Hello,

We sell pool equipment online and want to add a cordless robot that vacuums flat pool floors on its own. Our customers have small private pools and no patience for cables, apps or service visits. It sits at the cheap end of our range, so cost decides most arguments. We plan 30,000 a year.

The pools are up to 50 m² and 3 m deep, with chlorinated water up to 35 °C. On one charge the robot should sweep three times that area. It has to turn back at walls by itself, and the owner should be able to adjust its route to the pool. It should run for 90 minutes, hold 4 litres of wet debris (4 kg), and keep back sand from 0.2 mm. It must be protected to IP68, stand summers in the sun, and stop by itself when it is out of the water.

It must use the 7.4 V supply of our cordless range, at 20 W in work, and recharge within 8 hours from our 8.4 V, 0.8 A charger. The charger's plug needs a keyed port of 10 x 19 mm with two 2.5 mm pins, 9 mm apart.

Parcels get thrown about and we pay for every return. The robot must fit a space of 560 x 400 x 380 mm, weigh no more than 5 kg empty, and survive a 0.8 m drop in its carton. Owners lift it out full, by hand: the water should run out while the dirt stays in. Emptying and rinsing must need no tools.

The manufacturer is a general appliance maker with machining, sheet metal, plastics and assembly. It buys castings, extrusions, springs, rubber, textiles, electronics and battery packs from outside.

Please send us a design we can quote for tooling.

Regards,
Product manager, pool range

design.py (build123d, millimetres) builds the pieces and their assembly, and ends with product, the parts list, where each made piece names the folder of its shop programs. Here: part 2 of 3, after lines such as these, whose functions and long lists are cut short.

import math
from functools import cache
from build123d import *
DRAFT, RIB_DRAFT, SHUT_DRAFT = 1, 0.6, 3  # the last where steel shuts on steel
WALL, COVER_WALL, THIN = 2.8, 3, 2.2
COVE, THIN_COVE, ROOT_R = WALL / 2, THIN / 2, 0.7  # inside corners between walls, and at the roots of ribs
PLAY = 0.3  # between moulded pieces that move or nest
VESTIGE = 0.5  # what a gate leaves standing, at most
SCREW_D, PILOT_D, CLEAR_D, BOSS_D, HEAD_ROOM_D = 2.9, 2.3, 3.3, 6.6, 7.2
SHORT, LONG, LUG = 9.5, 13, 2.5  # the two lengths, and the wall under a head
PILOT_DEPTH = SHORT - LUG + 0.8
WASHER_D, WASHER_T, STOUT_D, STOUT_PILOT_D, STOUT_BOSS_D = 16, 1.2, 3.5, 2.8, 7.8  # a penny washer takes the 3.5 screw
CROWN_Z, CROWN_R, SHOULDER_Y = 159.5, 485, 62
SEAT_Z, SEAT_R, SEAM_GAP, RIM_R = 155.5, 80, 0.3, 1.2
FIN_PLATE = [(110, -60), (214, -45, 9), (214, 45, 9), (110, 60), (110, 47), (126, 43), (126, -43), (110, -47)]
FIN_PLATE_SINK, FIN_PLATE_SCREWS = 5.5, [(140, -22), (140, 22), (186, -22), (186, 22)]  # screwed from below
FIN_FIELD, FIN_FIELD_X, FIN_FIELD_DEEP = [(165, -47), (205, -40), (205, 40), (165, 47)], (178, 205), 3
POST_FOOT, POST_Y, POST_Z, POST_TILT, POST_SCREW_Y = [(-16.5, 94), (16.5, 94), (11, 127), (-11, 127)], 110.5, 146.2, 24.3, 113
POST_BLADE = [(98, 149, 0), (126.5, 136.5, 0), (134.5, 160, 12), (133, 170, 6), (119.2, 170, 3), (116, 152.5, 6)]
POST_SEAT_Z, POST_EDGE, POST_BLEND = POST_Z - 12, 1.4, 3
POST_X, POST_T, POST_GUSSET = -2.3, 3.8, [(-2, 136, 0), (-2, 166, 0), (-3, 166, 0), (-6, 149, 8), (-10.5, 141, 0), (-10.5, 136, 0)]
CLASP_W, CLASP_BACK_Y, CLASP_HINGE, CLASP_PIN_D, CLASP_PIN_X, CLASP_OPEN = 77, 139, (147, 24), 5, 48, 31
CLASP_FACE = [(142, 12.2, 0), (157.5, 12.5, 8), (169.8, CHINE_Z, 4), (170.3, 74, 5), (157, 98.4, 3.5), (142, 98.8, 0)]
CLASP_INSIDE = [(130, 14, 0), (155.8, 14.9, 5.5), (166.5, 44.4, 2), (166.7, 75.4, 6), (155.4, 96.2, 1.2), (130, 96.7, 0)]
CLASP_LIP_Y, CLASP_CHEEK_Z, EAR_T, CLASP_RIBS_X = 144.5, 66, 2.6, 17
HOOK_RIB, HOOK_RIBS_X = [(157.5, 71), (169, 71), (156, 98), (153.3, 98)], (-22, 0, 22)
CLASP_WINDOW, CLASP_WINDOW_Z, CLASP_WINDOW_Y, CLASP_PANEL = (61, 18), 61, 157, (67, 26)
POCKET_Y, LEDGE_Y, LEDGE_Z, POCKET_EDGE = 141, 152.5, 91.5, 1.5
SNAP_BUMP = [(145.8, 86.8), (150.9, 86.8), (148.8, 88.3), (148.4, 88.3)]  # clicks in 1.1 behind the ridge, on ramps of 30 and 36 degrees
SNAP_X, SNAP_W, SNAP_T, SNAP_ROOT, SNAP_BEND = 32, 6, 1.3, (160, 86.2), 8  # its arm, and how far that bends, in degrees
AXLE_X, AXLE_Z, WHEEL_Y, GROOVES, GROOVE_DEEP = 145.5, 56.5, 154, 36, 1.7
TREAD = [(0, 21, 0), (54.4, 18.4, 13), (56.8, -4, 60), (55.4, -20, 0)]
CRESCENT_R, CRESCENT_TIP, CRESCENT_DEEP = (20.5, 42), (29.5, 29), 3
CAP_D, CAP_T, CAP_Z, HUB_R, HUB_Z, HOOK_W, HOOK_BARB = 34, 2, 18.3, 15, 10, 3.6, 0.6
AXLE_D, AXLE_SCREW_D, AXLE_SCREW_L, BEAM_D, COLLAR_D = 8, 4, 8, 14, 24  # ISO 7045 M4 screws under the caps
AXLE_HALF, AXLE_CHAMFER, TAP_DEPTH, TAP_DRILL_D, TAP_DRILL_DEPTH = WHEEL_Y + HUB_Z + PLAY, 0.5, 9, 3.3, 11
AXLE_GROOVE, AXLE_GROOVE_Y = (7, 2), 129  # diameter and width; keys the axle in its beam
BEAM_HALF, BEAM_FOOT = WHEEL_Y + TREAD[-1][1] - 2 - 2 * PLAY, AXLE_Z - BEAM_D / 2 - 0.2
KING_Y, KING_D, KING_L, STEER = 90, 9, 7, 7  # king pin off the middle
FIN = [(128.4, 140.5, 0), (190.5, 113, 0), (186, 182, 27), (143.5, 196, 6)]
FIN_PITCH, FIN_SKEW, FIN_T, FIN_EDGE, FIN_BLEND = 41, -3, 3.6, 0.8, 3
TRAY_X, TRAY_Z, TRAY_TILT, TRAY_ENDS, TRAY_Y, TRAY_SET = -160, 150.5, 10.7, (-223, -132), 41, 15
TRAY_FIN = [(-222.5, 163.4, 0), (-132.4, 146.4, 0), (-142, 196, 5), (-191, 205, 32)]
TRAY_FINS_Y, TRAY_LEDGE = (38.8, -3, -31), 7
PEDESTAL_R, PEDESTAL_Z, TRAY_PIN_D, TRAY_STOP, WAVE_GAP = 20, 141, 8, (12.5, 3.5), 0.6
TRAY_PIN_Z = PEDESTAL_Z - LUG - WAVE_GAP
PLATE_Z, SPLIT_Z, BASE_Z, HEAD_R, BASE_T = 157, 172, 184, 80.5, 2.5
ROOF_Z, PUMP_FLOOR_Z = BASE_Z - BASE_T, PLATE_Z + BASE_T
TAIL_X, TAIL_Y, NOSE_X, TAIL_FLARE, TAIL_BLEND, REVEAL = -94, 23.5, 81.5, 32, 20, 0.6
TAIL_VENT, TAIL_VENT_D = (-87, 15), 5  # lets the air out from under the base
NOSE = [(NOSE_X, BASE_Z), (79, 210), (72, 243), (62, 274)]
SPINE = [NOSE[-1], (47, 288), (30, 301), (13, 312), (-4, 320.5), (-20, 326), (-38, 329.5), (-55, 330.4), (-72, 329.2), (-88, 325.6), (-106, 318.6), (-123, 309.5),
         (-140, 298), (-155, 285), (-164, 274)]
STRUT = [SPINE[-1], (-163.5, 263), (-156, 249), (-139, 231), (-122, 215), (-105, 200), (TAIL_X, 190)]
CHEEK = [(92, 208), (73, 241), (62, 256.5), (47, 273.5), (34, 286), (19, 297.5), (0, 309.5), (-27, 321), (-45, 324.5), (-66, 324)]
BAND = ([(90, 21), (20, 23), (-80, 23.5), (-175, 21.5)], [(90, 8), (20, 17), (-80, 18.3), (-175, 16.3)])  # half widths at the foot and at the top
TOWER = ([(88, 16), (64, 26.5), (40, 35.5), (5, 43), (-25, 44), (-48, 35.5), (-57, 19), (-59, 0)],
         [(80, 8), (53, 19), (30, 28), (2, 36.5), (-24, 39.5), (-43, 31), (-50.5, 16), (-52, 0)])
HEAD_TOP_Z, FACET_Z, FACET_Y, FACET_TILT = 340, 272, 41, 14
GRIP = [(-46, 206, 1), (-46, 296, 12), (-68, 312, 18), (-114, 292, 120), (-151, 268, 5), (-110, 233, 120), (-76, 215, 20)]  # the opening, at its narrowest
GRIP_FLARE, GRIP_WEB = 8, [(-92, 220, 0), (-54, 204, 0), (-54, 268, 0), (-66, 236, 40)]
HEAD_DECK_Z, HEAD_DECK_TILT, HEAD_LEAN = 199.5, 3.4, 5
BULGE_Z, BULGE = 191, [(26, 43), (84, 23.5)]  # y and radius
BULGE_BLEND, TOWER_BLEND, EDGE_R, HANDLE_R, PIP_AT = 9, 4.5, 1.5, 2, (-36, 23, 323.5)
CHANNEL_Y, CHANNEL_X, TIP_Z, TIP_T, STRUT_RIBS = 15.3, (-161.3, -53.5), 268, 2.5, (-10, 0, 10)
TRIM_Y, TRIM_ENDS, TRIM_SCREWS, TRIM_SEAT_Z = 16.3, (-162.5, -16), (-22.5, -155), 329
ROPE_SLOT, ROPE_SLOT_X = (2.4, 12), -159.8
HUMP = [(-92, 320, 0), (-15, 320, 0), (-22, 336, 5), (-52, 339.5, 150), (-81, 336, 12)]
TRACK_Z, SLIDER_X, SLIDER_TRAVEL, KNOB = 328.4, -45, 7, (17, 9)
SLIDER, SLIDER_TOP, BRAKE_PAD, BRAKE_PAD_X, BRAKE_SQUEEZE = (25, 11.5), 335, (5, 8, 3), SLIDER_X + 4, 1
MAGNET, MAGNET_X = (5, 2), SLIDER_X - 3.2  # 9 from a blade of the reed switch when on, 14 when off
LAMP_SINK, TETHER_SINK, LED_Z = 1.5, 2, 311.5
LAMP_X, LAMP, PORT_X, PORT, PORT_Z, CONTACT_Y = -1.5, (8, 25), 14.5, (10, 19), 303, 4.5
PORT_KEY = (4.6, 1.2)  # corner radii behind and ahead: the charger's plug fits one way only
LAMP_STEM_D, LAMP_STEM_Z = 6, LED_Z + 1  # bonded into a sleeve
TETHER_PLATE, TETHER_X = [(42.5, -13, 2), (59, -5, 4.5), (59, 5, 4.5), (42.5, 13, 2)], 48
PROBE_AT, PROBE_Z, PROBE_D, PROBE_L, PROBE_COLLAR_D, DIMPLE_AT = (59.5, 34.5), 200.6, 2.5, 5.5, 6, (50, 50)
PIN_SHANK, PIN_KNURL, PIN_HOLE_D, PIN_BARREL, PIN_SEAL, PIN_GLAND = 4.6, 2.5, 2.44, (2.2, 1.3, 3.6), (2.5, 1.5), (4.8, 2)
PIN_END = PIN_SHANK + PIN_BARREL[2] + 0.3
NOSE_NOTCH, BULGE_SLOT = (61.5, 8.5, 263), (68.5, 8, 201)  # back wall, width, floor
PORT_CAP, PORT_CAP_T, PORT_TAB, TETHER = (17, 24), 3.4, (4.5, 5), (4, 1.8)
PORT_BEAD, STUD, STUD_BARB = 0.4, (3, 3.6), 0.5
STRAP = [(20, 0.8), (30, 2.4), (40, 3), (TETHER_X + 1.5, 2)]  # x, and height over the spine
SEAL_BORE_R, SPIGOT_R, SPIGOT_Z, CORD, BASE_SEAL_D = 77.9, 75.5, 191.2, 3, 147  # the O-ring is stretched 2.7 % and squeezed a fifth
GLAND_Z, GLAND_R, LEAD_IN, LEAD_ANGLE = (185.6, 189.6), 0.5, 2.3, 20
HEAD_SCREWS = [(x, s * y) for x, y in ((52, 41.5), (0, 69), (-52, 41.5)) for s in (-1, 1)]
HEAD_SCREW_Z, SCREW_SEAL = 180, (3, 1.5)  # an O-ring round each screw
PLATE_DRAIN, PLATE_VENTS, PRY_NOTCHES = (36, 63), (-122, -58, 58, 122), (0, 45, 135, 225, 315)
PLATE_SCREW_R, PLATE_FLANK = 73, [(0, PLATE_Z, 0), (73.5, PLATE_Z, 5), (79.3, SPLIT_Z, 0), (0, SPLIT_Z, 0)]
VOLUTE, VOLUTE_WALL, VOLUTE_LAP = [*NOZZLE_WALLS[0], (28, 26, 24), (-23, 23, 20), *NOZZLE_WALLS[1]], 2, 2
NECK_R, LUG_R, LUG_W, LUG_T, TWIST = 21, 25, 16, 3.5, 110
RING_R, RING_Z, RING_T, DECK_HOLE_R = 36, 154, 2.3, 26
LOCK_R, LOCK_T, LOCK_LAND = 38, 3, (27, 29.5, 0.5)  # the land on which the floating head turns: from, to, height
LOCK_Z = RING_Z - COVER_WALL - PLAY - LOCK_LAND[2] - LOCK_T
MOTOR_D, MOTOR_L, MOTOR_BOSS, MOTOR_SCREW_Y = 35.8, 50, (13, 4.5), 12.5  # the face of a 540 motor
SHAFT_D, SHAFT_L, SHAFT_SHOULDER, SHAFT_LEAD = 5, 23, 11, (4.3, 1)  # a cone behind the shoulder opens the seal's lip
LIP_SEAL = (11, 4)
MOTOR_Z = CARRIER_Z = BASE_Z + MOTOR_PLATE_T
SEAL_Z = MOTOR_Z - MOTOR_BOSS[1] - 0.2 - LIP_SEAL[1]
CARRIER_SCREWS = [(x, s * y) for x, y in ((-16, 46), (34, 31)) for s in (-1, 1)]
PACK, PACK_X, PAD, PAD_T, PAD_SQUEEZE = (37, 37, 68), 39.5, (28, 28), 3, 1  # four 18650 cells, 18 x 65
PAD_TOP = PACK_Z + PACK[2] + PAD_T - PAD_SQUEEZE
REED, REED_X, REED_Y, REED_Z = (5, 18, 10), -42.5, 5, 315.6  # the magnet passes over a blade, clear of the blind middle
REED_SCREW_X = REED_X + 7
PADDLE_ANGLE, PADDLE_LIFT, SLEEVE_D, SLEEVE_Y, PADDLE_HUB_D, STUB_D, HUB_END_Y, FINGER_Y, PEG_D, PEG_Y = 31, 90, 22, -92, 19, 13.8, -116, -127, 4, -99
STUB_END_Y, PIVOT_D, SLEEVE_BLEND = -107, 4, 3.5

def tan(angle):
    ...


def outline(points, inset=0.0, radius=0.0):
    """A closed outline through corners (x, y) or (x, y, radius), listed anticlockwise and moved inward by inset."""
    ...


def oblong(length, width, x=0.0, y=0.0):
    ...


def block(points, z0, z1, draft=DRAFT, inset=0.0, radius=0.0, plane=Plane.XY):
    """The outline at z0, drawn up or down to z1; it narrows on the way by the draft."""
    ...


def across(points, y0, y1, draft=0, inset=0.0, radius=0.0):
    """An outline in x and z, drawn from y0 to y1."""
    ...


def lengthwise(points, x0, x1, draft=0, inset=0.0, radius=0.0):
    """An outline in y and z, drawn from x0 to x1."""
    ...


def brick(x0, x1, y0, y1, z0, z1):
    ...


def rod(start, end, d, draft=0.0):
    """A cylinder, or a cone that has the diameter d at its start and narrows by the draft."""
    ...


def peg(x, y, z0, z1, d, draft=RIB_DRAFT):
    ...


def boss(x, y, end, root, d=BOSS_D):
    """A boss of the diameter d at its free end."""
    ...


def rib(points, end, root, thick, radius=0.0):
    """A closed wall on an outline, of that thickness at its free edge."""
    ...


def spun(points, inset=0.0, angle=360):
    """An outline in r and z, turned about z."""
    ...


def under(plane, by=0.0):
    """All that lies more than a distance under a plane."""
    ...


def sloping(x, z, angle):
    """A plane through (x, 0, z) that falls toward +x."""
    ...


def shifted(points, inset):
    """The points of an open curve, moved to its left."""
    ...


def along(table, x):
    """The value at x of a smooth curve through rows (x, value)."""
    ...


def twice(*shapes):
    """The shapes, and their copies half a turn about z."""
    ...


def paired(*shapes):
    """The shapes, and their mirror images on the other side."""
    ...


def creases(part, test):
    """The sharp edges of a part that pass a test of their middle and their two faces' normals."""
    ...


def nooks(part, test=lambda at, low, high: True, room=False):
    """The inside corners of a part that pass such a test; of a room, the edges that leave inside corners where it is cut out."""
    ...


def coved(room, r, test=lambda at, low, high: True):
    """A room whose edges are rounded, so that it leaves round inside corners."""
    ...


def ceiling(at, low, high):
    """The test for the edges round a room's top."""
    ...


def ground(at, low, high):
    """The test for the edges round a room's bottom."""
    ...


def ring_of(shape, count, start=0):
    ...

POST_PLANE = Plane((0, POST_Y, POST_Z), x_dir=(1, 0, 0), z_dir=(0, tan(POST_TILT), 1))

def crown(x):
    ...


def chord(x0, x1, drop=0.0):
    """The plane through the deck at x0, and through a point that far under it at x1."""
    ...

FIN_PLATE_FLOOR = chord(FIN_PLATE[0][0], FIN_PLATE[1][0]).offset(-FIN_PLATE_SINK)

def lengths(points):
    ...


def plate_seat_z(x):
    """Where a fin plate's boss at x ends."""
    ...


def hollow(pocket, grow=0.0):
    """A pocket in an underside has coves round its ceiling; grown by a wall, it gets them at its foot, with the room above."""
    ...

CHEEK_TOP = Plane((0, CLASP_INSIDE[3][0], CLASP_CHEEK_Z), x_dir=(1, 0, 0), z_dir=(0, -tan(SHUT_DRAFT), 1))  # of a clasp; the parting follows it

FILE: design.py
def make_clasp():
    """Its ribbed hook carries the tub; two springy arms keep it shut, and let go at a pull of 25 N on the window."""
    half, (hinge_y, hinge_z) = CLASP_W / 2, CLASP_HINGE
    window = oblong(*CLASP_WINDOW, 0, CLASP_WINDOW_Z)
    tapered = across(oblong(CLASP_W, 130, 0, 55), 140, 175, RIB_DRAFT)
    with BuildPart() as room:
        add(lengthwise(CLASP_INSIDE, -half - 1, half + 1))
        cheek = across(oblong(8, 80, half + 2.2, 40), 140, 175, -DRAFT) & under(CHEEK_TOP)
        add([cheek, cheek.mirror(Plane.YZ)], mode=Mode.SUBTRACT)
        add(across(window, CLASP_WINDOW_Y, 175, -3, -1.8, 7), mode=Mode.SUBTRACT)
        add(across(oblong(CLASP_W + 4, 1.5, 0, hinge_z + 1), hinge_y - 4, 175, -DRAFT), mode=Mode.SUBTRACT)  # ties the trunnions
        fillet(nooks(room.part, lambda at, low, high: abs(at.X) < half - 1.85 and at.Y > 143.5, room=True), THIN_COVE)
        add([lengthwise(HOOK_RIB, x - 2, x + 2) & across(oblong(1.3, 40, x, 85), 153, 170, -RIB_DRAFT) for x in HOOK_RIBS_X], mode=Mode.SUBTRACT)
        fillet(nooks(room.part, lambda at, low, high: abs(at.X) < SNAP_X - SNAP_W and at.Z > CLASP_CHEEK_Z and max(abs(low.X), abs(high.X)) > 0.9, room=True), ROOT_R)
    ear = [(POCKET_Y + 0.15, 97, 0), (156, 97, 0), (154, 100.4, 2), (POCKET_Y + 0.15, 100.8, 0)]
    with BuildPart() as clasp:
        add(lengthwise(CLASP_FACE, -half - 1, half + 1))
        add(room.part, mode=Mode.SUBTRACT)
        add(brick(-half - 1, half + 1, 130, CLASP_LIP_Y, 80, 110), mode=Mode.SUBTRACT)
        for s in (-1, 1):
            arm = across(oblong(SNAP_W, SNAP_T, s * SNAP_X, SNAP_ROOT[1]), SNAP_BUMP[0][0], SNAP_ROOT[0] + 2, -RIB_DRAFT)
            add([arm, lengthwise(SNAP_BUMP, s * SNAP_X - SNAP_W / 2 + 0.2, s * SNAP_X + SNAP_W / 2 - 0.2)])
            add(lengthwise(ear, 0, s * (half + 1)) & across(oblong(2 * EAR_T, 20, s * half, 100), 140, 160, DRAFT))
            add(lengthwise([(155, 14, 0), (161, 14.5, 4), (165, 24, 10), (162.6, 31, 0)], s * CLASP_RIBS_X - 1, s * CLASP_RIBS_X + 1))
        add(tapered, mode=Mode.INTERSECT)
        add(across(oblong(*CLASP_PANEL, 0, CLASP_WINDOW_Z), 169.2, 172, -20, radius=4), mode=Mode.SUBTRACT)
        add(across(window, CLASP_WINDOW_Y - 1, 175, -3, 0.3, 7), mode=Mode.SUBTRACT)
        # the cleat in the window
        add(across(oblong(2.6, CLASP_WINDOW[1] + 2, 0, CLASP_WINDOW_Z), CLASP_WINDOW_Y, 167, 2))
        bar = [(CLASP_WINDOW_Y, 59.6, 0), (164, 60, 2.6), (164, 66, 2.6), (CLASP_WINDOW_Y, 66.4, 0)]
        add(lengthwise(bar, -16, 16) & across(oblong(30.5, 20, 0, 63), CLASP_WINDOW_Y - 1, 166, 2))
        add(across(oblong(26, 2.8, 0, 63), CLASP_WINDOW_Y - 0.1, 162, 2), mode=Mode.SUBTRACT)
        add([rod((s * (half - 1), hinge_y, hinge_z), (s * CLASP_PIN_X, hinge_y, hinge_z), CLASP_PIN_D) for s in (-1, 1)])
        fillet(nooks(clasp.part, lambda at, low, high: abs(at.X) > half - 1 and at.Z < CLASP_CHEEK_Z), ROOT_R)  # the trunnions' roots
        fillet(nooks(clasp.part, lambda at, low, high: math.dist((abs(at.X), at.Y, at.Z), (SNAP_X, *SNAP_ROOT)) < 2), ROOT_R)  # the arms' roots
    return clasp.part


# ---------------------------------------------------------------- wheels
def crescent(grow=0.0):
    """The recess in a wheel's face: a ring groove, less a tongue round the hub."""
    (inner, outer), (tip_x, tip_y), floor = CRESCENT_R, CRESCENT_TIP, TREAD[0][1] - 1.6 - CRESCENT_DEEP - grow
    groove = peg(0, 0, floor, floor + 9, 2 * (outer - CRESCENT_DEEP + grow / 2), -45)
    lean = math.atan2(tip_x - inner, tip_y)
    apex = -(inner + 2) / math.sin(lean)
    tongue = [(0, apex, inner + 2), (math.tan(lean) * (70 - apex), 70, 0), (-math.tan(lean) * (70 - apex), 70, 0)]
    return groove - block(tongue, floor - 0.5, floor + 10, 32, grow / 2)


def make_wheel():
    back, hub_floor = TREAD[-1][1], HUB_Z - LUG
    section = [(0, back, 0), *TREAD[::-1]]
    sleeve = boss(0, 0, back - 2, HUB_Z - 1, AXLE_D + 5)
    with BuildPart() as room:
        add(spun([(0, back - 1, 0), (52.7, back - 1, 0), (52.1, 15.4, 11), (0, 18, 0)]))
        add(crescent(2.6), mode=Mode.SUBTRACT)
        add([boss(0, 0, hub_floor, 20, 2 * HUB_R + 4.6), sleeve], mode=Mode.SUBTRACT)
        add(ring_of(block(oblong(50, 1.3, 30), back + 3, 20, -RIB_DRAFT), 6), mode=Mode.SUBTRACT)
        fillet(nooks(room.part, lambda at, low, high: at.Z > back + 4, room=True), ROOT_R)
        add(peg(0, 0, 15.8, 20, CAP_D + 4.6, -10), mode=Mode.SUBTRACT)
    with BuildPart() as wheel:
        add(spun(section))
        add(room.part, mode=Mode.SUBTRACT)
        add(sleeve)
        add(crescent(), mode=Mode.SUBTRACT)
        crown_r, crown_z, cutter = AXLE_Z, TREAD[2][1], 4.2
        groove = spun([(0, -21, 0), (cutter + 0.4, -21, 0), (cutter, crown_z, 0), (cutter + 0.5, 14, 0), (0, 14, 0)])
        add(ring_of(groove.translate((crown_r + cutter - GROOVE_DEEP, 0, 0)), GROOVES, 180 / GROOVES), mode=Mode.SUBTRACT)
        add([peg(0, 0, CAP_Z, 22, CAP_D + 0.5, -DRAFT), coved(peg(0, 0, HUB_Z, 21, 2 * HUB_R, -RIB_DRAFT), ROOT_R, ground)], mode=Mode.SUBTRACT)
        windows = block(oblong(3.4, HOOK_W + 1, HUB_R - 1.95), HUB_Z + 1, hub_floor - 0.5, 0)
        add(ring_of(windows, 3, 90), mode=Mode.SUBTRACT)
        add(peg(0, 0, HUB_Z + 1, back - 3, AXLE_D + 0.15, -0.55), mode=Mode.SUBTRACT)
        add(peg(0, 0, back - 2, back - 1, AXLE_D + 2, 45), mode=Mode.SUBTRACT)  # lead-in
    return wheel.part


def make_hub_cap():
    """Three tapered hooks snap under the floor of the wheel's hub; the notch over each lets the mould form its barb."""
    face, catch = HUB_R - 0.35, HUB_Z - LUG - 0.1
    hook = [(face - 1.2, catch - 2.4), (face - 0.2, catch - 2.4), (face + HOOK_BARB, catch - 0.5), (face + HOOK_BARB, catch), (face, catch), (face - 0.15, CAP_Z + 1),
            (face - 1.6, CAP_Z + 1)]
    with BuildPart() as cap:
        add(spun([(0, CAP_Z, 0), (CAP_D / 2, CAP_Z, 0), (CAP_D / 2 - 0.1, CAP_Z + CAP_T, 0.8), (0, CAP_Z + CAP_T + 0.3, 0)]))
        add(block(oblong(2 * PLAY, CAP_D, CAP_D / 2), CAP_Z, CAP_Z + 4, -DRAFT), mode=Mode.SUBTRACT)  # a flat keeps the gate off the wheel
        add(ring_of(brick(face - 0.4, CAP_D, -HOOK_W / 2 - 0.2, HOOK_W / 2 + 0.2, CAP_Z - 1, CAP_Z + 4), 3, 90), mode=Mode.SUBTRACT)
        add(ring_of(across(hook, -3, 3) & block(oblong(40, HOOK_W, 10), CAP_Z + 2, 0, SHUT_DRAFT), 3, 90))
    return cap.part


def axle_keys():
    """The two rings of plastic that fill the axle's grooves."""
    d, width = AXLE_GROOVE
    return [spun(oblong(1, width, d / 2 + 0.5, s * AXLE_GROOVE_Y)).rotate(Axis.X, 90) for s in (-1, 1)]


def make_axle():
    with BuildPart() as axle:
        Cylinder(AXLE_D / 2, 2 * AXLE_HALF, rotation=(90, 0, 0))
        chamfer(axle.edges().filter_by(GeomType.CIRCLE), AXLE_CHAMFER)
        for s in (-1, 1):
            add(rod((0, s * AXLE_HALF, 0), (0, s * (AXLE_HALF - TAP_DEPTH), 0), AXLE_SCREW_D), mode=Mode.SUBTRACT)
            add(rod((0, s * AXLE_HALF, 0), (0, s * (AXLE_HALF - TAP_DRILL_DEPTH), 0), TAP_DRILL_D), mode=Mode.SUBTRACT)
        add(axle_keys(), mode=Mode.SUBTRACT)
    return axle.part


def make_axle_beam():
    """Moulded over the axle; the king pin stands off the middle, so that the rear axle trails straight one way and skew the other."""
    with BuildPart() as beam:
        Cylinder(BEAM_D / 2, 2 * BEAM_HALF - 2, rotation=(90, 0, 0))
        collar = spun([(0, BEAM_HALF - 4, 0), (COLLAR_D / 2, BEAM_HALF - 2.6, 0.8), (COLLAR_D / 2, BEAM_HALF - 0.5, 0.8), (0, BEAM_HALF + 0.1, 0)])
        add([collar.rotate(Axis.X, s * 90) for s in (-1, 1)])
        for s in (-1, 1):
            tip = s * (BEAM_D / 2 + KING_L)
            add(peg(0, KING_Y, 0, tip, KING_D + 0.1))
            add(peg(0, KING_Y, tip + s * 0.1, s * (BEAM_D / 2 - 1), KING_D / 2), mode=Mode.SUBTRACT)
        Cylinder(AXLE_D / 2, 2 * AXLE_HALF, rotation=(90, 0, 0), mode=Mode.SUBTRACT)
        add(axle_keys())
    return beam.part


# ---------------------------------------------------------------- fins and posts
def under_crown(by=0.0):
    arc = [(x, -80, crown(x) - by * CROWN_R / math.sqrt(CROWN_R**2 - x * x)) for x in (100, 160, 225)]
    rest = [arc[-1], (225, -80, 80), (100, -80, 80), arc[0]]
    return Solid.extrude(Face(Wire([Edge.make_three_point_arc(*arc), *(Edge.make_line(a, b) for a, b in zip(rest, rest[1:]))])), (0, 160, 0))


def deck_plate():
    """The plate that lies flush in the deck at either end, with its sunken field and four bosses."""
    rim = [(min(x, FIN_PLATE[1][0] - VESTIGE), *rest) for x, *rest in FIN_PLATE]  # its low end leaves room for the gate

    def solid(wall, cove=0.0):
        field = block(FIN_FIELD, 105, 140, -10, 3 - wall, 3) - under(chord(*FIN_FIELD_X, FIN_FIELD_DEEP), wall)
        body = block(rim, 100, 150, RIB_DRAFT, 0.25 + 0.75 * wall, 2.5 + 1.2 * cove) & under_crown(wall)
        return (coved(body, cove, ceiling) if cove else body) - field

    with BuildPart() as plate:
        add(solid(0) - under(FIN_PLATE_FLOOR, -0.1))
        add(solid(THIN, THIN_COVE), mode=Mode.SUBTRACT)
        add([boss(x, y, plate_seat_z(x), 150) & solid(THIN / 2) for x, y in FIN_PLATE_SCREWS])
        fillet(nooks(plate.part, lambda at, low, high: min(math.dist((at.X, at.Y), screw) for screw in FIN_PLATE_SCREWS) < BOSS_D), THIN_COVE)
        add([peg(x, y, plate_seat_z(x) - 0.1, plate_seat_z(x) + PILOT_DEPTH + 2, PILOT_D) for x, y in FIN_PLATE_SCREWS], mode=Mode.SUBTRACT)
    return plate.part, solid


def fin(profile, y, thick, edge=0.0):
    """A blade on a profile in x and z, thinner toward its top."""
    low, high = min(p[1] for p in profile), max(p[1] for p in profile)
    blade = across(profile, y - thick, y + thick) & block(oblong(600, thick, 0, y), low - 1, high + 1, RIB_DRAFT)
    return blade.fillet(edge, creases(blade, lambda at, low, high: low.Z > 0 and max(abs(low.Y), abs(high.Y)) > 0.9)) if edge else blade


def coves(half, r):
    """The section of the blends on both sides of a blade's root."""
    side = [(half + r + 0.3, -0.8, 0), (half + r + 0.3, -0.1, 0), (half, -0.1, r), (half - 0.1, r + 0.3, 0)]
    return side + [(-x, z, k) for x, z, k in side[::-1]]


def make_front_fins():
    plate, solid = deck_plate()
    (first, *_), (last, *_) = FIN[:2]
    middle, (start, end) = (first + last) / 2, FIN_FIELD_X
    field_z = lambda x: crown(start) + (x - start) * (crown(end) - FIN_FIELD_DEEP - crown(start)) / (end - start)
    stations = [(first + 1.5, 0.3), (first + 5, FIN_BLEND), (middle - 10, FIN_BLEND), (middle + 8, FIN_BLEND), (last - 10, FIN_BLEND), (last - 4, FIN_BLEND), (last - 1.5, 0.3)]
    root = Solid.make_loft([Plane.YZ.offset(x) * Pos(0, min(crown(x), field_z(x))) * outline(coves(FIN_T / 2 - 0.4, r)) for x, r in stations], ruled=True)
    with BuildPart() as fins:
        add(plate)
        for y in (-FIN_PITCH, 0, FIN_PITCH):
            turned = lambda shape: shape.rotate(Axis((middle, y, 0), (0, 0, 1)), FIN_SKEW)
            add(turned(fin(FIN, y, FIN_T, FIN_EDGE)) - solid(THIN / 2))
            add(turned(root.translate((0, y, 0))))
    return fins.part


def make_rear_plate():
    """Drawn at the nose and fitted at the tail; its pedestal carries the fin tray."""
    plate, solid = deck_plate()
    x, (stop_r, stop_d) = -TRAY_X, TRAY_STOP
    pivot = Axis((x, 0, 0), (0, 0, 1))
    gusset = fin([(x + PEDESTAL_R - 1, 112), (x + PEDESTAL_R + 27, 112), (x + PEDESTAL_R + 0.5, PEDESTAL_Z - 1), (x + PEDESTAL_R - 1, PEDESTAL_Z - 1)], 0, 2.4)
    with BuildPart() as base:
        add(plate)
        add(boss(x, 0, PEDESTAL_Z, 110, 2 * PEDESTAL_R) - solid(THIN / 2))
        fillet(nooks(base.part, lambda at, low, high: math.hypot(at.X - x, at.Y) < PEDESTAL_R + 1), COVE)
        add([gusset.rotate(pivot, a) - solid(THIN / 2) for a in (-75, -25, 25, 75)])
        add(hollow(boss(x, 0, PEDESTAL_Z - LUG, 121, 2 * (PEDESTAL_R - THIN))), mode=Mode.SUBTRACT)
        with BuildSketch(Plane.XY.offset(PEDESTAL_Z + 1)):
            with Locations((x, 0)):
                Circle((TRAY_PIN_D + PLAY) / 2)
            with BuildLine(mode=Mode.PRIVATE) as travel:
                CenterArc((x, 0), stop_r, -TRAY_SET, 2 * TRAY_SET)
            SlotArc(travel.edge(), stop_d + 0.2)
        extrude(amount=-LUG - 2, mode=Mode.SUBTRACT)
    return base.part


TRAY_FLOOR = sloping(TRAY_X, TRAY_Z, TRAY_TILT)


def make_fin_tray():
    """Set by hand to turn the jet aside; a wave washer keeps it there."""
    (tail, nose), (stop_r, stop_d), near = TRAY_ENDS, TRAY_STOP, TRAY_FINS_Y[-1]
    ledge = oblong(nose - tail - 0.2, TRAY_Y + near + 1.2, (tail + nose) / 2, (near + 1.2 - TRAY_Y) / 2 + 0.1)
    with BuildPart() as tray:
        add(under(TRAY_FLOOR, -WALL))
        add([fin(TRAY_FIN, y, FIN_T, FIN_EDGE) for y in TRAY_FINS_Y])
        fillet(nooks(tray.part), COVE)
        add(block(oblong(nose - tail, 2 * TRAY_Y, (tail + nose) / 2), 144, 210, RIB_DRAFT, radius=3), mode=Mode.INTERSECT)
        kerb = block(ledge, 144, 175, radius=3) & under(TRAY_FLOOR, -TRAY_LEDGE - WALL)
        add(kerb.fillet(2.5, creases(kerb, lambda at, low, high: high.Z > 0.9)))
        add(under(TRAY_FLOOR), mode=Mode.SUBTRACT)
        add(coved(block(ledge, 144, 175, inset=THIN, radius=4) & under(TRAY_FLOOR, -TRAY_LEDGE), THIN_COVE, ceiling), mode=Mode.SUBTRACT)
        hub = boss(TRAY_X, 0, PEDESTAL_Z + 0.05, 165, 2 * PEDESTAL_R) - peg(TRAY_X, 0, PEDESTAL_Z - 1, 166, 2 * (PEDESTAL_R - 2))
        brace = fin([(tail + 9, 162), (TRAY_X - PEDESTAL_R + 1, PEDESTAL_Z + 3), (TRAY_X - PEDESTAL_R + 1, 166), (tail + 9, 166)], 0, 2)
        hanging = [hub, boss(TRAY_X, 0, TRAY_PIN_Z, 165, TRAY_PIN_D - 0.1), boss(TRAY_X - stop_r, 0, PEDESTAL_Z - LUG + 0.3, 165, stop_d)]
        add([shape & under(TRAY_FLOOR, -1) for shape in hanging])
        fillet(nooks(tray.part, lambda at, low, high: low.Z < -0.9 and abs(at.Y) < PEDESTAL_R + 1), THIN_COVE)
        add(brace & under(TRAY_FLOOR, -1))
        add(peg(TRAY_X, 0, TRAY_PIN_Z - 0.1, TRAY_Z - 0.5, STOUT_PILOT_D), mode=Mode.SUBTRACT)
    return tray.part


def make_stop_post():
    """The paddle's finger stands against it, and so the head against the jet's torque."""
    low = POST_PLANE.offset(-LUG + 0.1)
    blade = lengthwise(POST_BLADE, -10, 5) & block(oblong(POST_T, 100, POST_X, POST_Y), 135, 175, RIB_DRAFT)
    root = POST_PLANE * Pos(POST_X, 0) * across(coves(POST_T / 2 - 0.3, POST_BLEND), -10, 22)
    with BuildPart() as post:
        add(block(POST_FOOT, 125, 165, 0, 0.3, 1.5) & under(POST_PLANE))
        add(blade.fillet(POST_EDGE, creases(blade, lambda at, low, high: at.Z > POST_Z and at.Y > POST_Y and max(abs(low.X), abs(high.X)) > 0.9)))
        add(root & lengthwise(POST_BLADE, -10, 5, inset=0.2) & block(POST_FOOT, 125, 165, 0, 0.3, 1.5))
        add(across(POST_GUSSET, 118, 128) & block(oblong(60, 3.2, 0, 123), 135, 170, RIB_DRAFT))
        add(under(low), mode=Mode.SUBTRACT)
        add(boss(0, POST_SCREW_Y, POST_SEAT_Z, 150) & under(POST_PLANE, 1))
        add(peg(0, POST_SCREW_Y, POST_SEAT_Z - 0.1, POST_SEAT_Z + PILOT_DEPTH + 0.5, PILOT_D), mode=Mode.SUBTRACT)
    return post.part


def sector(inner, outer, z0, z1, angle, middle):
    return spun(oblong(outer - inner, z1 - z0, (inner + outer) / 2, (z0 + z1) / 2), angle=angle).rotate(Axis.Z, middle - angle / 2)


def lugs(z0, z1, grow=0.0):
    """The two lugs on the head's neck, or the room that they need."""
    return block(oblong(LUG_W + 2 * grow, 3 * LUG_R), z0, z1, 0) & peg(0, 0, z0, z1, 2 * (LUG_R + grow), 0)

def make_smoothing_ring():
    """The head's bearing: it carries the bottom plate and guides its neck."""
    with BuildPart() as ring:
        with BuildSketch(Plane.XY.offset(RING_Z)):
            Circle(RING_R)
            with Locations((RING_R + PLAY, 0)):
                Circle(2.5)
            with Locations((-RING_R, 0)):
                Rectangle(2 * VESTIGE, RING_R, mode=Mode.SUBTRACT)  # a flat for the gate
            Circle(NECK_R + PLAY, mode=Mode.SUBTRACT)
        extrude(amount=RING_T)
        chamfer(creases(ring.part, lambda at, low, high: math.hypot(at.X, at.Y) < LUG_R), ROOT_R - PLAY + 0.1)  # clears the neck's root
        add(lugs(RING_Z - 1, PLATE_Z, PLAY), mode=Mode.SUBTRACT)
    return ring.part


def make_locking_plate():
    """Twisted over the two lugs of the head's neck until they meet its stops; a ridge on a springy tongue clicks in behind each."""
    (inner, outer, high), edge, top, slit = LOCK_LAND, LUG_W / 2, LOCK_Z + LOCK_T, 1.2
    track = peg(0, 0, LOCK_Z - 3, top, 2 * LUG_R, 0) - peg(0, 0, LOCK_Z - 3, top, 2 * NECK_R + 1.2, 0)
    ridge = across([(-edge - 4.6, LOCK_Z + 0.3), (-edge - 1.4, LOCK_Z - 0.8), (-edge - 0.8, LOCK_Z - 0.8), (-edge - 0.1, LOCK_Z + 0.3)], 0, LUG_R) & track
    tongue = sector(LUG_R + PLAY, LUG_R + PLAY + slit, LOCK_Z - 1, top + 1, 54, 132) - brick(slit - edge, edge, 0, LOCK_R, LOCK_Z - 2, top + 2)
    with BuildPart() as plate:
        with BuildSketch(Plane.XY.offset(LOCK_Z)):
            Circle(LOCK_R)
            Circle(NECK_R + 0.25, mode=Mode.SUBTRACT)
        extrude(amount=LOCK_T)
        add(spun(oblong(outer - inner, 2 * high, (inner + outer) / 2, top)))
        add(lugs(LOCK_Z - 1, top + 1, PLAY).rotate(Axis.Z, TWIST), mode=Mode.SUBTRACT)
        add(twice(tongue, brick(-edge, slit - edge, 0, LUG_R - 0.5, LOCK_Z - 1, top + 1)), mode=Mode.SUBTRACT)
        add(twice(ridge, brick(edge + 0.2, edge + 2.6, 0, LUG_R, LOCK_Z - 2.6, LOCK_Z + 1) & track))
        add(ring_of(block(oblong(8.5, 2.2, LOCK_R - 4.8), LOCK_Z + 1, LOCK_Z - 8, radius=0.8), 4))  # finger grips
    return plate.part


# ---------------------------------------------------------------- head
HEAD_DECK = sloping(0, HEAD_DECK_Z, HEAD_DECK_TILT)


def curve(points, inset=0.0, plane=Plane.XZ):
    return Edge.make_spline([plane.from_local_coords(p) for p in shifted(points, inset)], parameters=lengths(points))


def side_view(curves, inset=0.0, half=100):
    """Curves in x and z that follow each other over the top, closed under the head and drawn across it."""
    edges = [curve(points, inset) for points in curves]
    for k in range(len(edges) - 1):  # each pair is cut back to the corner where it crosses
        corner = edges[k].distance_to_with_closest_points(edges[k + 1])[1]
        if inset:
            edges[k], edges[k + 1] = edges[k].trim(0, edges[k].param_at_point(corner)), edges[k + 1].trim(edges[k + 1].param_at_point(corner), 1)
    first, last = edges[0] @ 0, edges[-1] @ 1
    rest = [last, Vector(last.X, 0, SPLIT_Z), Vector(first.X, 0, SPLIT_Z), first]
    face = Face(Wire(edges + [Edge.make_line(a, b) for a, b in zip(rest, rest[1:])]))
    return Solid.extrude(face.translate((0, -half, 0)), (0, 2 * half, 0))


def upright(halves, inset):
    """A body through two half outlines, one at the head's foot and one at its top, mirrored about y = 0."""
    def runs(half):
        other = [(x, -y) for x, y in half[::-1] if y]
        return [half, other] if half[-1][1] else [half + other]

    wires = []
    for half, z in zip(halves, (BASE_Z - 2, HEAD_TOP_Z)):
        sides = [Edge.make_spline([(x, y, z) for x, y in shifted(run, inset)], parameters=lengths(foot)) for run, foot in zip(runs(half), runs(halves[0]))]
        wires.append(Wire([edge for side, following in zip(sides, sides[1:] + sides[:1]) for edge in (side, Edge.make_line(side @ 1, following @ 0))]))
    return Solid.make_loft(wires, ruled=True)


def spine_z(x):
    return along(SPINE[::-1], x)


def spine_plane(x):
    """The plane that touches the spine at x."""
    return sloping(x, spine_z(x), math.degrees(math.atan2(spine_z(x - 2) - spine_z(x + 2), 4)))


def grip_opening(grow=0.0):
    """The hole for the fingers, flared toward both sides."""
    return Solid.make_loft([Plane.XZ.offset(y) * outline(GRIP, -grow - flare) for y, flare in ((-TAIL_Y - 1, GRIP_FLARE), (0, 0), (TAIL_Y + 1, GRIP_FLARE))])


def head_tower(inset=0.0):
    """The dry room's shell, with a facet high on each cheek."""
    facet = Plane((0, FACET_Y, FACET_Z), x_dir=(1, 0, 0), z_dir=(0, -1, -tan(FACET_TILT)))
    with BuildPart() as tower:
        add(upright(TOWER, inset))
        add(paired(under(facet, -inset)), mode=Mode.SUBTRACT)
        add(side_view([CHEEK], inset), mode=Mode.INTERSECT)
        if not inset:
            fillet(creases(tower.part, lambda at, low, high: high.Z > 0.4 and at.X < HEAD_R), EDGE_R)
    return tower.part


def drum(inset, lean=HEAD_LEAN):
    return peg(0, 0, BASE_Z - 3, HEAD_TOP_Z, 2 * (HEAD_R - inset + 3 * tan(lean)), lean)


def head_shell(inset=0.0):
    """The tower on its round foot, which has a bulge on each side."""
    (y0, r0), (y1, r1) = BULGE
    bulge = Solid.make_cone(r0 - inset, r1 - inset, y1 - y0, Plane((0, y0, BULGE_Z), x_dir=(0, 0, -1), z_dir=(0, 1, 0)))
    on_foot = lambda at: BASE_Z + 4 < at.Z < BULGE_Z + r0
    with BuildPart() as shell:
        add(under(HEAD_DECK, inset))
        add(paired(bulge))
        add(brick(-100, 100, 1 - y1, y1 - 1, BASE_Z - 1.5, HEAD_TOP_Z), mode=Mode.INTERSECT)
        fillet(creases(shell.part, lambda at, low, high: on_foot(at) and y0 + 1 < abs(at.Y) < y1 - 2 and abs(at.X) < 60), BULGE_BLEND + inset)
        add(head_tower(inset))
        fillet(creases(shell.part, lambda at, low, high: on_foot(at) and abs(at.Y) < 50 and abs(at.X) < 84 and high.Z > 0.3 > abs(low.Z) and low.X < 0.9), TOWER_BLEND + inset)
        add(drum(1.35 * inset), mode=Mode.INTERSECT)
        if not inset:
            fillet(creases(shell.part, lambda at, low, high: on_foot(at) and at.X < 75 < math.hypot(at.X, at.Y)), EDGE_R)
        add(side_view([NOSE, SPINE], inset + 0.6 * (not inset)) + brick(-100, 50, -100, 100, BASE_Z - 5, 250), mode=Mode.INTERSECT)
    return shell.part


def tail_outline(r=HEAD_R, flare=TAIL_FLARE):
    """The tail block, which flares from the nozzle and blends into a round foot of the radius r."""
    corner, way = Vector(TAIL_X, TAIL_Y), Vector(1, 0).rotate(Axis.Z, flare)
    turn = math.degrees(math.acos((way.cross(corner).Z + TAIL_BLEND) / (r - 0.15 + TAIL_BLEND)))
    rim = way.rotate(Axis.Z, turn)
    touch = rim.rotate(Axis.Z, 90) * (r - 0.15)
    knee, end = touch - rim * TAIL_BLEND * tan(turn / 2), touch + rim * 3
    half = [(end.X + 12, end.Y + 4, 0), (end.X, end.Y, 0), (knee.X, knee.Y, TAIL_BLEND), (TAIL_X, TAIL_Y, 4)]
    return [(x, -y, k) for x, y, k in half[::-1]] + half


def port_outline():
    return [(x, y, PORT_KEY[x > PORT_X]) for x, y in oblong(*PORT, PORT_X)]


@cache
def head_body():
    """The outside of the housing."""
    on_side = lambda at, low, high: at.Z > BASE_Z and max(abs(low.Y), abs(high.Y)) > 0.9
    with BuildPart() as body:
        add(upright(BAND, 0) & side_view([NOSE, SPINE, STRUT]))
        fillet(creases(body.part, on_side), HANDLE_R)
        add(grip_opening(), mode=Mode.SUBTRACT)
        fillet(creases(body.part, on_side), HANDLE_R)
        add(head_shell())
        tail = block(tail_outline(), BASE_Z - 1, 215, HEAD_LEAN, 0.1) & under(HEAD_DECK, 0.1)
        add(tail.fillet(EDGE_R, creases(tail, lambda at, low, high: high.Z > 0.9 and at.X < -65)))
        add(under(Plane.XY.offset(BASE_Z)), mode=Mode.SUBTRACT)
    return body.part


def head_pockets(grow=0.0):
    """What is sunk into the housing from above, grown by a wall."""
    (notch_x, notch_w, notch_z), (slot_y, slot_w, slot_z) = NOSE_NOTCH, BULGE_SLOT
    notch = [Plane.XY.offset(z) * outline(oblong(20, notch_w + k * 10, notch_x + 10 - k), -grow * 0.8, 1.5) for k, z in enumerate((notch_z - grow, 290))]
    return [block(oblong(*LAMP, LAMP_X), 305, 335, -DRAFT, 0.3 - grow / 2, 3.6) - under(spine_plane(LAMP_X), LAMP_SINK + grow * 0.7),
            block(port_outline(), PORT_Z - grow, 330, -DRAFT, -grow * 0.8),
            block(TETHER_PLATE, 265, 305, -RIB_DRAFT, -0.1 - grow * 0.8) - under(spine_plane(TETHER_X + 2), TETHER_SINK + grow * 0.8),
            Solid.make_loft(notch, ruled=True),
            *paired(block(oblong(slot_w, 20, 0, slot_y + 10), slot_z - grow, 235, -DRAFT, -grow * 0.8, 2.5))]


@cache
def head_room():
    """The dry room for motor, pack and board."""
    with BuildPart() as room:
        add(coved(head_shell(WALL), THIN_COVE, lambda at, low, high: at.Z > BASE_Z + 4))
        band = upright(BAND, WALL) & block(oblong(200, 80, 49), BASE_Z, HEAD_TOP_Z) & side_view([NOSE, SPINE], WALL)
        add(coved(band, COVE, lambda at, low, high: low.Z > -0.9 and low.X > -0.9 and high.X > -0.9 and max(abs(low.Y), abs(high.Y)) > 0.9))
        add((block(oblong(45, 2 * TAIL_Y - 6.4, -62), BASE_Z - 2.5, 225) & drum(WALL + 0.9, DRAFT)) - grip_opening(WALL))
        corners = paired(peg(0, 0, BASE_Z - 1, 240, 2 * SEAL_BORE_R - 0.2) & block(oblong(20, 14, HEAD_R - 8, 15), BASE_Z - 1, 240, RIB_DRAFT))  # of the nose, cored out
        add(peg(0, 0, BASE_Z - 1, REED_Z + REED[2], 2 * SPIGOT_R + 0.8).fuse(*corners), mode=Mode.INTERSECT)
        add(head_pockets(WALL), mode=Mode.SUBTRACT)
        add([boss(x, y, BASE_Z, 215, 8) for x, y in HEAD_SCREWS if x], mode=Mode.SUBTRACT)
        add([boss(x, y, BASE_Z, 235, 7.4) for x, y in HEAD_SCREWS if not x], mode=Mode.SUBTRACT)
        for x, y in HEAD_SCREWS:  # ribs on these bosses catch the motor plate if the water lifts it
            add(block(oblong(10, 1.8, math.hypot(x, y) - 5), MOTOR_Z + PLAY, 235, -RIB_DRAFT).rotate(Axis.Z, math.degrees(math.atan2(y, x))) & brick(-80, 80, -80, 80, 0, 215 if x else 235),
                mode=Mode.SUBTRACT)
        add([*paired(boss(PORT_X, CONTACT_Y, PORT_Z - PIN_SHANK, PORT_Z, 7)), boss(LAMP_X, 0, LAMP_STEM_Z, 320, LAMP_STEM_D + 3.4)], mode=Mode.SUBTRACT)
        add(boss(TRIM_SCREWS[0], 0, TRIM_SEAT_Z - SHORT - 2.6, 330), mode=Mode.SUBTRACT)
        add(paired(block(oblong(22, 1.4, PACK_X, 8), PAD_TOP, 310, -RIB_DRAFT)), mode=Mode.SUBTRACT)  # they hold the pack down
        seat = rib(oblong(REED[0] + 1.8, REED[1] + 1.8, REED_X, REED_Y), REED_Z + LUG + 0.5, 328, 1.4)  # of the reed switch
        add([seat, boss(REED_SCREW_X, REED_Y, REED_Z + LUG, 328)], mode=Mode.SUBTRACT)
    return room.part


def pry_notches(grow=0.0):
    return [block(oblong(3, 5, (HEAD_R if a else NOSE_X - 0.6) + 0.5), BASE_Z - 1, BASE_Z + 2 + grow, inset=-grow).rotate(Axis.Z, a) for a in PRY_NOTCHES]


def pin_places():
    """Where the collars of the two probes and the two charging contacts lie."""
    return [(x, s * y, z) for x, y, z in ((*PROBE_AT, PROBE_Z), (PORT_X, CONTACT_Y, PORT_Z)) for s in (-1, 1)]


def make_housing():
    tail, front = CHANNEL_X
    grown = grip_opening(WALL)
    seat = [(SEAL_BORE_R - 4, BASE_Z - 1), (SEAL_BORE_R + (LEAD_IN + 1) * tan(LEAD_ANGLE), BASE_Z - 1), (SEAL_BORE_R, BASE_Z + LEAD_IN), (SEAL_BORE_R, GLAND_Z[1], GLAND_R),
            (SEAL_BORE_R - 4, GLAND_Z[1])]
    flanks = (block(tail_outline(), BASE_Z - 1, 215, HEAD_LEAN, THIN) & under(HEAD_DECK, WALL)) - drum(0.2, -RIB_DRAFT) - block(oblong(200, 2 * TAIL_Y - 1), BASE_Z - 2, 216, -RIB_DRAFT)
    with BuildPart() as strut:  # the strut is a ribbed channel, open below
        add(block([(tail + 1, -TAIL_Y + 4.6), (-80, -TAIL_Y + 2.9), (-60, -TAIL_Y + 2.9), (-60, TAIL_Y - 2.9), (-80, TAIL_Y - 2.9), (tail + 1, TAIL_Y - 4.6)], BASE_Z - 2, TIP_Z, 1.9) +
            block(oblong(30, 2 * CHANNEL_Y, tail + 4.5), 240, TIP_Z))
        add([grown, drum(0.2, -RIB_DRAFT)], mode=Mode.SUBTRACT)
        add(coved(strut.solids().sort_by(SortBy.VOLUME)[-1], THIN_COVE, lambda at, low, high: at.Z > BASE_Z and at.X > tail + 3), mode=Mode.REPLACE)
        web = [(TAIL_X + 0.6, BASE_Z, 0), (-70, BASE_Z, 0), (-70, 245, 0), (-122, 245, 0), (TAIL_X - 0.6, 205, 30)]
        add([across(web, y - 2, y + 2) & block(oblong(300, 1.4, 0, y), BASE_Z - 1, 246, -RIB_DRAFT) for y in STRUT_RIBS], mode=Mode.SUBTRACT)
    with BuildPart() as housing:
        add(head_body())
        add(across(GRIP_WEB, -THIN / 2, THIN / 2))
        fillet(nooks(housing.part, lambda at, low, high: abs(abs(at.Y) - THIN / 2) < 0.01 and at.X > GRIP_WEB[0][0] + 4), THIN_COVE)
        add(paired(Pos(*PROBE_AT) * spun([(0, 194.5, 0), (6, 194.5, 0), (6, 195.6, 0), (4, 196.6, 1), (3.9, PROBE_Z, 1), (0, PROBE_Z, 0)])))
        add(paired(Pos(*PIP_AT) * spun([(0, -3, 0), (2.2, -3, 0), (2.1, 0.6, 1), (0, 0.8, 0)])))
        add(head_pockets(), mode=Mode.SUBTRACT)
        add(head_room(), mode=Mode.SUBTRACT)
        add(spun(seat), mode=Mode.SUBTRACT)  # the O-ring's seat and its lead-in
        add([strut.part.solids().sort_by(SortBy.VOLUME)[-1], *flanks.solids().sort_by(Axis.X)[:2]], mode=Mode.SUBTRACT)
        dimples = [(DIMPLE_AT[0], s * DIMPLE_AT[1], HEAD_DECK_Z - DIMPLE_AT[0] * tan(HEAD_DECK_TILT)) for s in (-1, 1)] + [(NOSE_NOTCH[0] + 2.3, 0, NOSE_NOTCH[2])]
        add([peg(x, y, z + 0.2, z - 0.6, 2.8, 35) for x, y, z in dimples], mode=Mode.SUBTRACT)
        channel = block(oblong(front - tail, 2 * CHANNEL_Y - 0.8, (front + tail) / 2), TIP_Z + TIP_T, HEAD_TOP_Z, -RIB_DRAFT, radius=2) - grown
        add(coved(channel, THIN_COVE, lambda at, low, high: at.Z < HEAD_TOP_Z - 1), mode=Mode.SUBTRACT)
        add(brick(front - 3, -28, 1 - CHANNEL_Y, CHANNEL_Y - 1, TRACK_Z, HEAD_TOP_Z), mode=Mode.SUBTRACT)  # the slider's track
        holes = [peg(x, y, BASE_Z - 0.1, HEAD_DECK_Z - x * tan(HEAD_DECK_TILT) - 2, PILOT_D) for x, y in HEAD_SCREWS]
        for x, y, z in pin_places():
            holes += [peg(x, y, z + 1, z - 9, PIN_HOLE_D, 0), peg(x, y, z + 0.1, z - PIN_GLAND[1], PIN_GLAND[0], 0), peg(x, y, z + 0.1, z - 0.3, PIN_GLAND[0] + 0.3, 20)]
        holes += [peg(REED_SCREW_X, REED_Y, REED_Z, REED_Z + SHORT + 0.6, PILOT_D), block(oblong(*ROPE_SLOT, ROPE_SLOT_X), TIP_Z - 1, TIP_Z + TIP_T + 1, 0, radius=0.6)]
        holes += [peg(TRIM_SCREWS[0], 0, 330, TRIM_SEAT_Z - SHORT - 0.8, PILOT_D), peg(TRIM_SCREWS[1], 0, TIP_Z - 1, TIP_Z + TIP_T + 1, CLEAR_D, 0)]
        add([*holes, peg(LAMP_X, 0, LAMP_STEM_Z - 1, 325, LAMP_STEM_D + 0.1, -RIB_DRAFT)], mode=Mode.SUBTRACT)
        add(pry_notches(), mode=Mode.SUBTRACT)
    return housing.part


def hump(inset=0.0):
    body = across(HUMP, -20, 20, 0, inset) & block(oblong(90, 2 * TRIM_Y + 1, -53), 321, 342, 16, inset, 6)
    return body if inset else body.fillet(2.5, creases(body, lambda at, low, high: low.Z > 0 and max(abs(low.Y), abs(high.Y)) > 0.9))


def make_trim():
    """Covers the handle's channel; its hump guides the switch slider."""
    (tail, nose), (front, rear) = TRIM_ENDS, TRIM_SCREWS
    with BuildPart() as trim:
        add(side_view([SPINE], -THIN))
        add(hump())
        add(block(oblong(nose - tail, 2 * TRIM_Y, (nose + tail) / 2), 270, 342, RIB_DRAFT, -0.5, 5), mode=Mode.INTERSECT)
        add(side_view([SPINE], -0.05), mode=Mode.SUBTRACT)
        fillet(creases(trim.part, lambda at, low, high: abs(low.Z) < 0.03 and high.Z > 0.3), RIM_R)
        add((hump(THIN) & under(Plane.XY.offset(SLIDER_TOP + 0.2))) - block(oblong(20, HEAD_ROOM_D + 3.4, front + 4.6), 320, 340, -2, radius=3), mode=Mode.SUBTRACT)
        add(boss(rear, 0, TIP_Z + TIP_T, 300) & side_view([SPINE], -1))
        add([block(oblong(SLIDER[0] + SLIDER_TRAVEL, 1.6, SLIDER_X - SLIDER_TRAVEL / 2, s * (SLIDER[1] / 2 + 1.1)), 331, SLIDER_TOP + 0.5, -RIB_DRAFT) for s in (-1, 1)])
        add(block(oblong(KNOB[0] + SLIDER_TRAVEL, KNOB[1], SLIDER_X - SLIDER_TRAVEL / 2), SLIDER_TOP - 1, 342, -DRAFT, -0.1, 3), mode=Mode.SUBTRACT)
        add(block(oblong(20, HEAD_ROOM_D - 0.6, front + 6.7), TRIM_SEAT_Z, 342, -2, radius=3), mode=Mode.SUBTRACT)
        add([peg(front, 0, 320, 330, CLEAR_D, 0), peg(rear, 0, TIP_Z, TIP_Z + SHORT + 2, PILOT_D)], mode=Mode.SUBTRACT)
    return trim.part


def make_slider():
    """Carries a magnet over the reed switch, so that no hole leads into the dry room."""
    foot = TRACK_Z + 0.05
    with BuildPart() as slider:
        add(block(oblong(*SLIDER, SLIDER_X), foot, SLIDER_TOP, radius=2))
        add(block(oblong(*KNOB, SLIDER_X), SLIDER_TOP, 340.4, 2, radius=3))
        fillet(slider.edges().group_by(Axis.Z)[-1], 1)
        add(peg(MAGNET_X, 0, foot - 0.1, foot + MAGNET[1] + 0.3, MAGNET[0] + 0.05, 0), mode=Mode.SUBTRACT)
        add(block(oblong(*BRAKE_PAD[:2], BRAKE_PAD_X), foot - 0.1, TRACK_Z + BRAKE_PAD[2] - BRAKE_SQUEEZE, 0, -0.15), mode=Mode.SUBTRACT)
        add(block(oblong(KNOB[0] - 5, 3.2, SLIDER_X), foot - 0.1, 338, radius=1), mode=Mode.SUBTRACT)
        add([block(oblong(2.4, 7.5, SLIDER_X + s * 9.6), foot - 0.1, SLIDER_TOP - 2) for s in (-1, 1)], mode=Mode.SUBTRACT)
    return slider.part


def make_friction_pad():
    with BuildPart() as pad:
        with BuildSketch():
            RectangleRounded(*BRAKE_PAD[:2], 0.6)
        extrude(amount=BRAKE_PAD[2])
    return pad.part


def make_lamp_window():
    top = spine_plane(LAMP_X)
    with BuildPart() as window:
        add((block(oblong(*LAMP, LAMP_X), 305, 335, 0, 0.2, 3.6) & under(top, -0.2)) - under(top, LAMP_SINK - 0.05))
        add(boss(LAMP_X, 0, LAMP_STEM_Z, 325, LAMP_STEM_D) & under(top, 0.5))
        add(peg(LAMP_X, 0, LED_Z, LED_Z + 5.6, 3.1, 0), mode=Mode.SUBTRACT)
    return window.part


def stud_foot():
    return oblong(STUD[0] + STUD_BARB, STUD[1] + 2 * STUD_BARB, TETHER_X + STUD_BARB / 2)


def make_tether_plate():
    top = spine_plane(TETHER_X + 2)
    with BuildPart() as plate:
        add((block(TETHER_PLATE, 265, 305, 0, 0.2) & under(top, -0.1)) - under(top, TETHER_SINK - 0.05))
        add(block(oblong(STUD[0] + 10, STUD[1], TETHER_X - 5), 275, 300, 0, -0.05), mode=Mode.SUBTRACT)
        add(block(stud_foot(), 275, 300, 0, -0.1) & under(top, TETHER_SINK / 2), mode=Mode.SUBTRACT)  # for the stud's foot
    return plate.part


def make_port_cap():
    """Plugs the charging port with a bead; its strap ends in a stud that is buttoned into the tether plate."""
    top, plate, (width, thick) = spine_plane(PORT_X), spine_plane(TETHER_X + 2), TETHER
    bead = Solid.make_loft([Plane.XY.offset(PORT_Z + z) * outline(port_outline(), inset) for z, inset in ((1.4, 0.1), (2.3, -PORT_BEAD), (2.9, -PORT_BEAD), (3.8, 0.1))], ruled=True)
    line = [(x, spine_z(x) + rise) for x, rise in STRAP]
    low, high = curve(line), curve(line, thick)
    strap = Face(Wire([low, high, Edge.make_line(low @ 0, high @ 0), Edge.make_line(low @ 1, high @ 1)]))
    with BuildPart() as cap:
        add((block(oblong(*PORT_CAP, PORT_X + 1), 300, 325, radius=5) & under(top, -PORT_CAP_T)) - under(top, -0.05))
        add((block(oblong(2 * PORT_TAB[0], PORT_TAB[1], PORT_X + 1 - PORT_CAP[0] / 2), 300, 325, radius=1.5) & under(top, 0.6 - PORT_CAP_T)) - under(top, -0.9))  # pull tab
        add(block(port_outline(), PORT_Z + 1, 325, -DRAFT, 0.03) & under(top, -1))
        add(bead)
        add(block(port_outline(), PORT_Z, 325, DRAFT, 1.6) & under(top), mode=Mode.SUBTRACT)
        add(Solid.extrude(strap.translate((0, -width / 2, 0)), (0, width, 0)))
        add((block(oblong(*STUD, TETHER_X), 275, 300, 0) & under(spine_plane(TETHER_X), -2.3)) - under(plate, TETHER_SINK - 0.2))
        add((block(stud_foot(), 275, 300, 0) & under(plate, TETHER_SINK / 2 + 0.05)) - under(plate, TETHER_SINK - 0.2))
    return cap.part


def pin_profile():
    """From the floor of its crimp barrel round to its tip; the collar's seat is at z = 0."""
    r, collar, (barrel, bore, length) = PROBE_D / 2, PROBE_COLLAR_D / 2, PIN_BARREL
    return [(0, length - PIN_END), (bore / 2, length - PIN_END), (bore / 2, -PIN_END), (barrel / 2, -PIN_END), (barrel / 2, -PIN_SHANK - 0.3), (r, -PIN_SHANK), (r, 0),
            (collar, 0), (collar, 0.6), (r, 1.5), (r, PROBE_L - 0.6), (r - 0.6, PROBE_L), (0, PROBE_L)]


def make_contact_pin():
    """Serves as water probe and as charging contact; its lead is crimped into the barrel, and fed through the wall ahead of it."""
    with BuildPart() as pin:
        add(spun(pin_profile()))
    return pin.part


PLATE_SCREWS = [(PLATE_SCREW_R * math.cos(a), PLATE_SCREW_R * math.sin(a)) for a in (math.radians(45 + 90 * k) for k in range(4))]


def tail_block(z0, z1, inset=0.0):
    return block(tail_outline(), z0, z1, inset=inset)


def nose_notch(grow=0.0):
    profile = [(-36, SPLIT_Z - 1, 0), (36, SPLIT_Z - 1, 0), (27, SPLIT_Z + 5.9, 4), (-27, SPLIT_Z + 5.9, 4)]
    return lengthwise(profile, 60, 90, inset=-grow) - peg(0, 0, 160, 190, 2 * HEAD_R - 7, 0)


def volute_room(end, root):
    """One half of the pump's inside. Its walls lean as a shut-off must, for they end as the edges of the nozzle's mouth."""
    return coved(block(VOLUTE, end, root, SHUT_DRAFT), THIN_COVE, ceiling if root > end else ground)


def volute_body(end, root, grow=0.0):
    """One half of the pump's outside, grown by so much."""
    return block([(x, y, r and max(r, VOLUTE_WALL + grow + COVE + 0.2)) for x, y, r in VOLUTE], end, root, -RIB_DRAFT, -VOLUTE_WALL - grow)


def make_sealed_base(drilled=True):
    """Shuts the dry room; its underside is the roof of the pump, and its side carries the paddle."""
    side, pilot_z, r, wall = lambda y: (0, y, SPLIT_Z), SEAL_Z + LIP_SEAL[1], SLEEVE_D / 2 + 0.1, HEAD_R - 0.5
    spigot = [(SPIGOT_R - THIN, BASE_Z - 1), (SEAL_BORE_R - 0.2, BASE_Z - 1), (SEAL_BORE_R - 0.2, GLAND_Z[0]), (SPIGOT_R + 0.04, GLAND_Z[0], GLAND_R), (SPIGOT_R - 0.04, SPIGOT_Z - 1.4),
              (SPIGOT_R - 0.6, SPIGOT_Z), (SPIGOT_R - THIN + 0.2, SPIGOT_Z)]
    blend = spun([(r - 1, wall - 2, 0), (r + SLEEVE_BLEND + 0.3, wall - 2, 0), (r + SLEEVE_BLEND + 0.3, wall, 0), (r, wall, SLEEVE_BLEND), (r - 0.1, wall + SLEEVE_BLEND + 0.3, 0), (r - 1, wall + SLEEVE_BLEND + 0.3, 0)])
    with BuildPart() as room:
        add([peg(0, 0, SPLIT_Z - 1, ROOF_Z, 2 * (HEAD_R - BASE_T)), tail_block(SPLIT_Z - 1, ROOF_Z, BASE_T)])
        add([volute_body(SPLIT_Z, BASE_Z), *(boss(x, y, BASE_Z - 10, BASE_Z) for x, y in CARRIER_SCREWS)], mode=Mode.SUBTRACT)
        fillet(nooks(room.part, lambda at, low, high: high.Z > 0.9 and at.Z > SPLIT_Z + 1, room=True), THIN_COVE)
        add([*(boss(x, y, SPLIT_Z, BASE_Z) for x, y in PLATE_SCREWS), *(boss(x, y, HEAD_SCREW_Z, BASE_Z, 7.6) for x, y in HEAD_SCREWS)], mode=Mode.SUBTRACT)
    with BuildPart() as base:
        for top, inset in ((BASE_Z - REVEAL, 0), (BASE_Z, REVEAL)):  # the step is the seam under the housing
            add([peg(0, 0, SPLIT_Z, top, 2 * (HEAD_R - inset) + 0.3), tail_block(SPLIT_Z, top, inset - 0.1)])
            add(block(oblong(20, 38, NOSE_X - 10), BASE_Z - 6, top, inset=inset, radius=2))
        add(room.part, mode=Mode.SUBTRACT)
        add(volute_room(SPLIT_Z - 1, ROOF_Z), mode=Mode.SUBTRACT)
        add(nose_notch(), mode=Mode.SUBTRACT)
        add([spun(spigot), boss(0, 0, SEAL_Z - 1.5, BASE_Z - 1, LIP_SEAL[0] + 5)])
        fillet(nooks(base.part, lambda at, low, high: math.hypot(at.X, at.Y) < (SPIGOT_R if at.Z > ROOF_Z + 1 else LIP_SEAL[0])), ROOT_R)
        add(Pos(0, 0, SPLIT_Z) * blend.rotate(Axis.X, 90) & block(oblong(60, 60, 0, -HEAD_R), SPLIT_Z, BASE_Z - REVEAL - 0.1))
        add(rod(side(5 - HEAD_R), side(SLEEVE_Y), SLEEVE_D + 0.4, DRAFT) - peg(0, 0, BASE_Z + 1, PLATE_Z, 2 * (HEAD_R - BASE_T) - 0.8, -RIB_DRAFT))
        add(rod(side(-HEAD_R - 0.5), side(SLEEVE_Y - 1), SLEEVE_D - 4.6, -DRAFT), mode=Mode.SUBTRACT)
        add(rod(side(-HEAD_R), side(STUB_END_Y), STUB_D + 0.3, RIB_DRAFT))
        web = across(oblong(1.6, STUB_D, 0, SPLIT_Z), STUB_END_Y, -HEAD_R, -RIB_DRAFT)
        add(rod(side(STUB_END_Y - 1), side(-HEAD_R - 0.2), STUB_D - 3.8, RIB_DRAFT) - web, mode=Mode.SUBTRACT)
        add(rod(side(HUB_END_Y + 0.2), side(-HEAD_R), PIVOT_D, -RIB_DRAFT))
        if drilled:
            add(rod((-10, PEG_Y, SPLIT_Z), (10, PEG_Y, SPLIT_Z), PEG_D), mode=Mode.SUBTRACT)
        holes = [peg(0, 0, SEAL_Z, BASE_Z, LIP_SEAL[0], 0), peg(0, 0, SEAL_Z - 2, BASE_Z, SHAFT_D + 0.8, 0), peg(*TAIL_VENT, ROOF_Z - 1, BASE_Z + 1, TAIL_VENT_D, 0)]
        holes += [peg(0, 0, pilot_z, BASE_Z + 1, MOTOR_BOSS[0] + 0.1, 0), peg(0, 0, pilot_z, pilot_z - 0.8, LIP_SEAL[0] + 0.6, 25)]  # centres the motor on the seal; lead-in
        holes += [peg(x, y, BASE_Z + 0.1, CARRIER_Z + LUG - LONG - 0.8, PILOT_D) for x, y in CARRIER_SCREWS]
        holes += [peg(x, y, SPLIT_Z - 0.1, SPLIT_Z + PILOT_DEPTH + 1.5, PILOT_D) for x, y in PLATE_SCREWS]
        for x, y in HEAD_SCREWS:
            holes += [peg(x, y, HEAD_SCREW_Z - 1, BASE_Z, CLEAR_D, 0), peg(x, y, BASE_Z - 0.8 * SCREW_SEAL[1], BASE_Z + 0.1, SCREW_SEAL[0] + 2 * SCREW_SEAL[1] + 0.5, 0)]
        add(holes, mode=Mode.SUBTRACT)
    return base.part
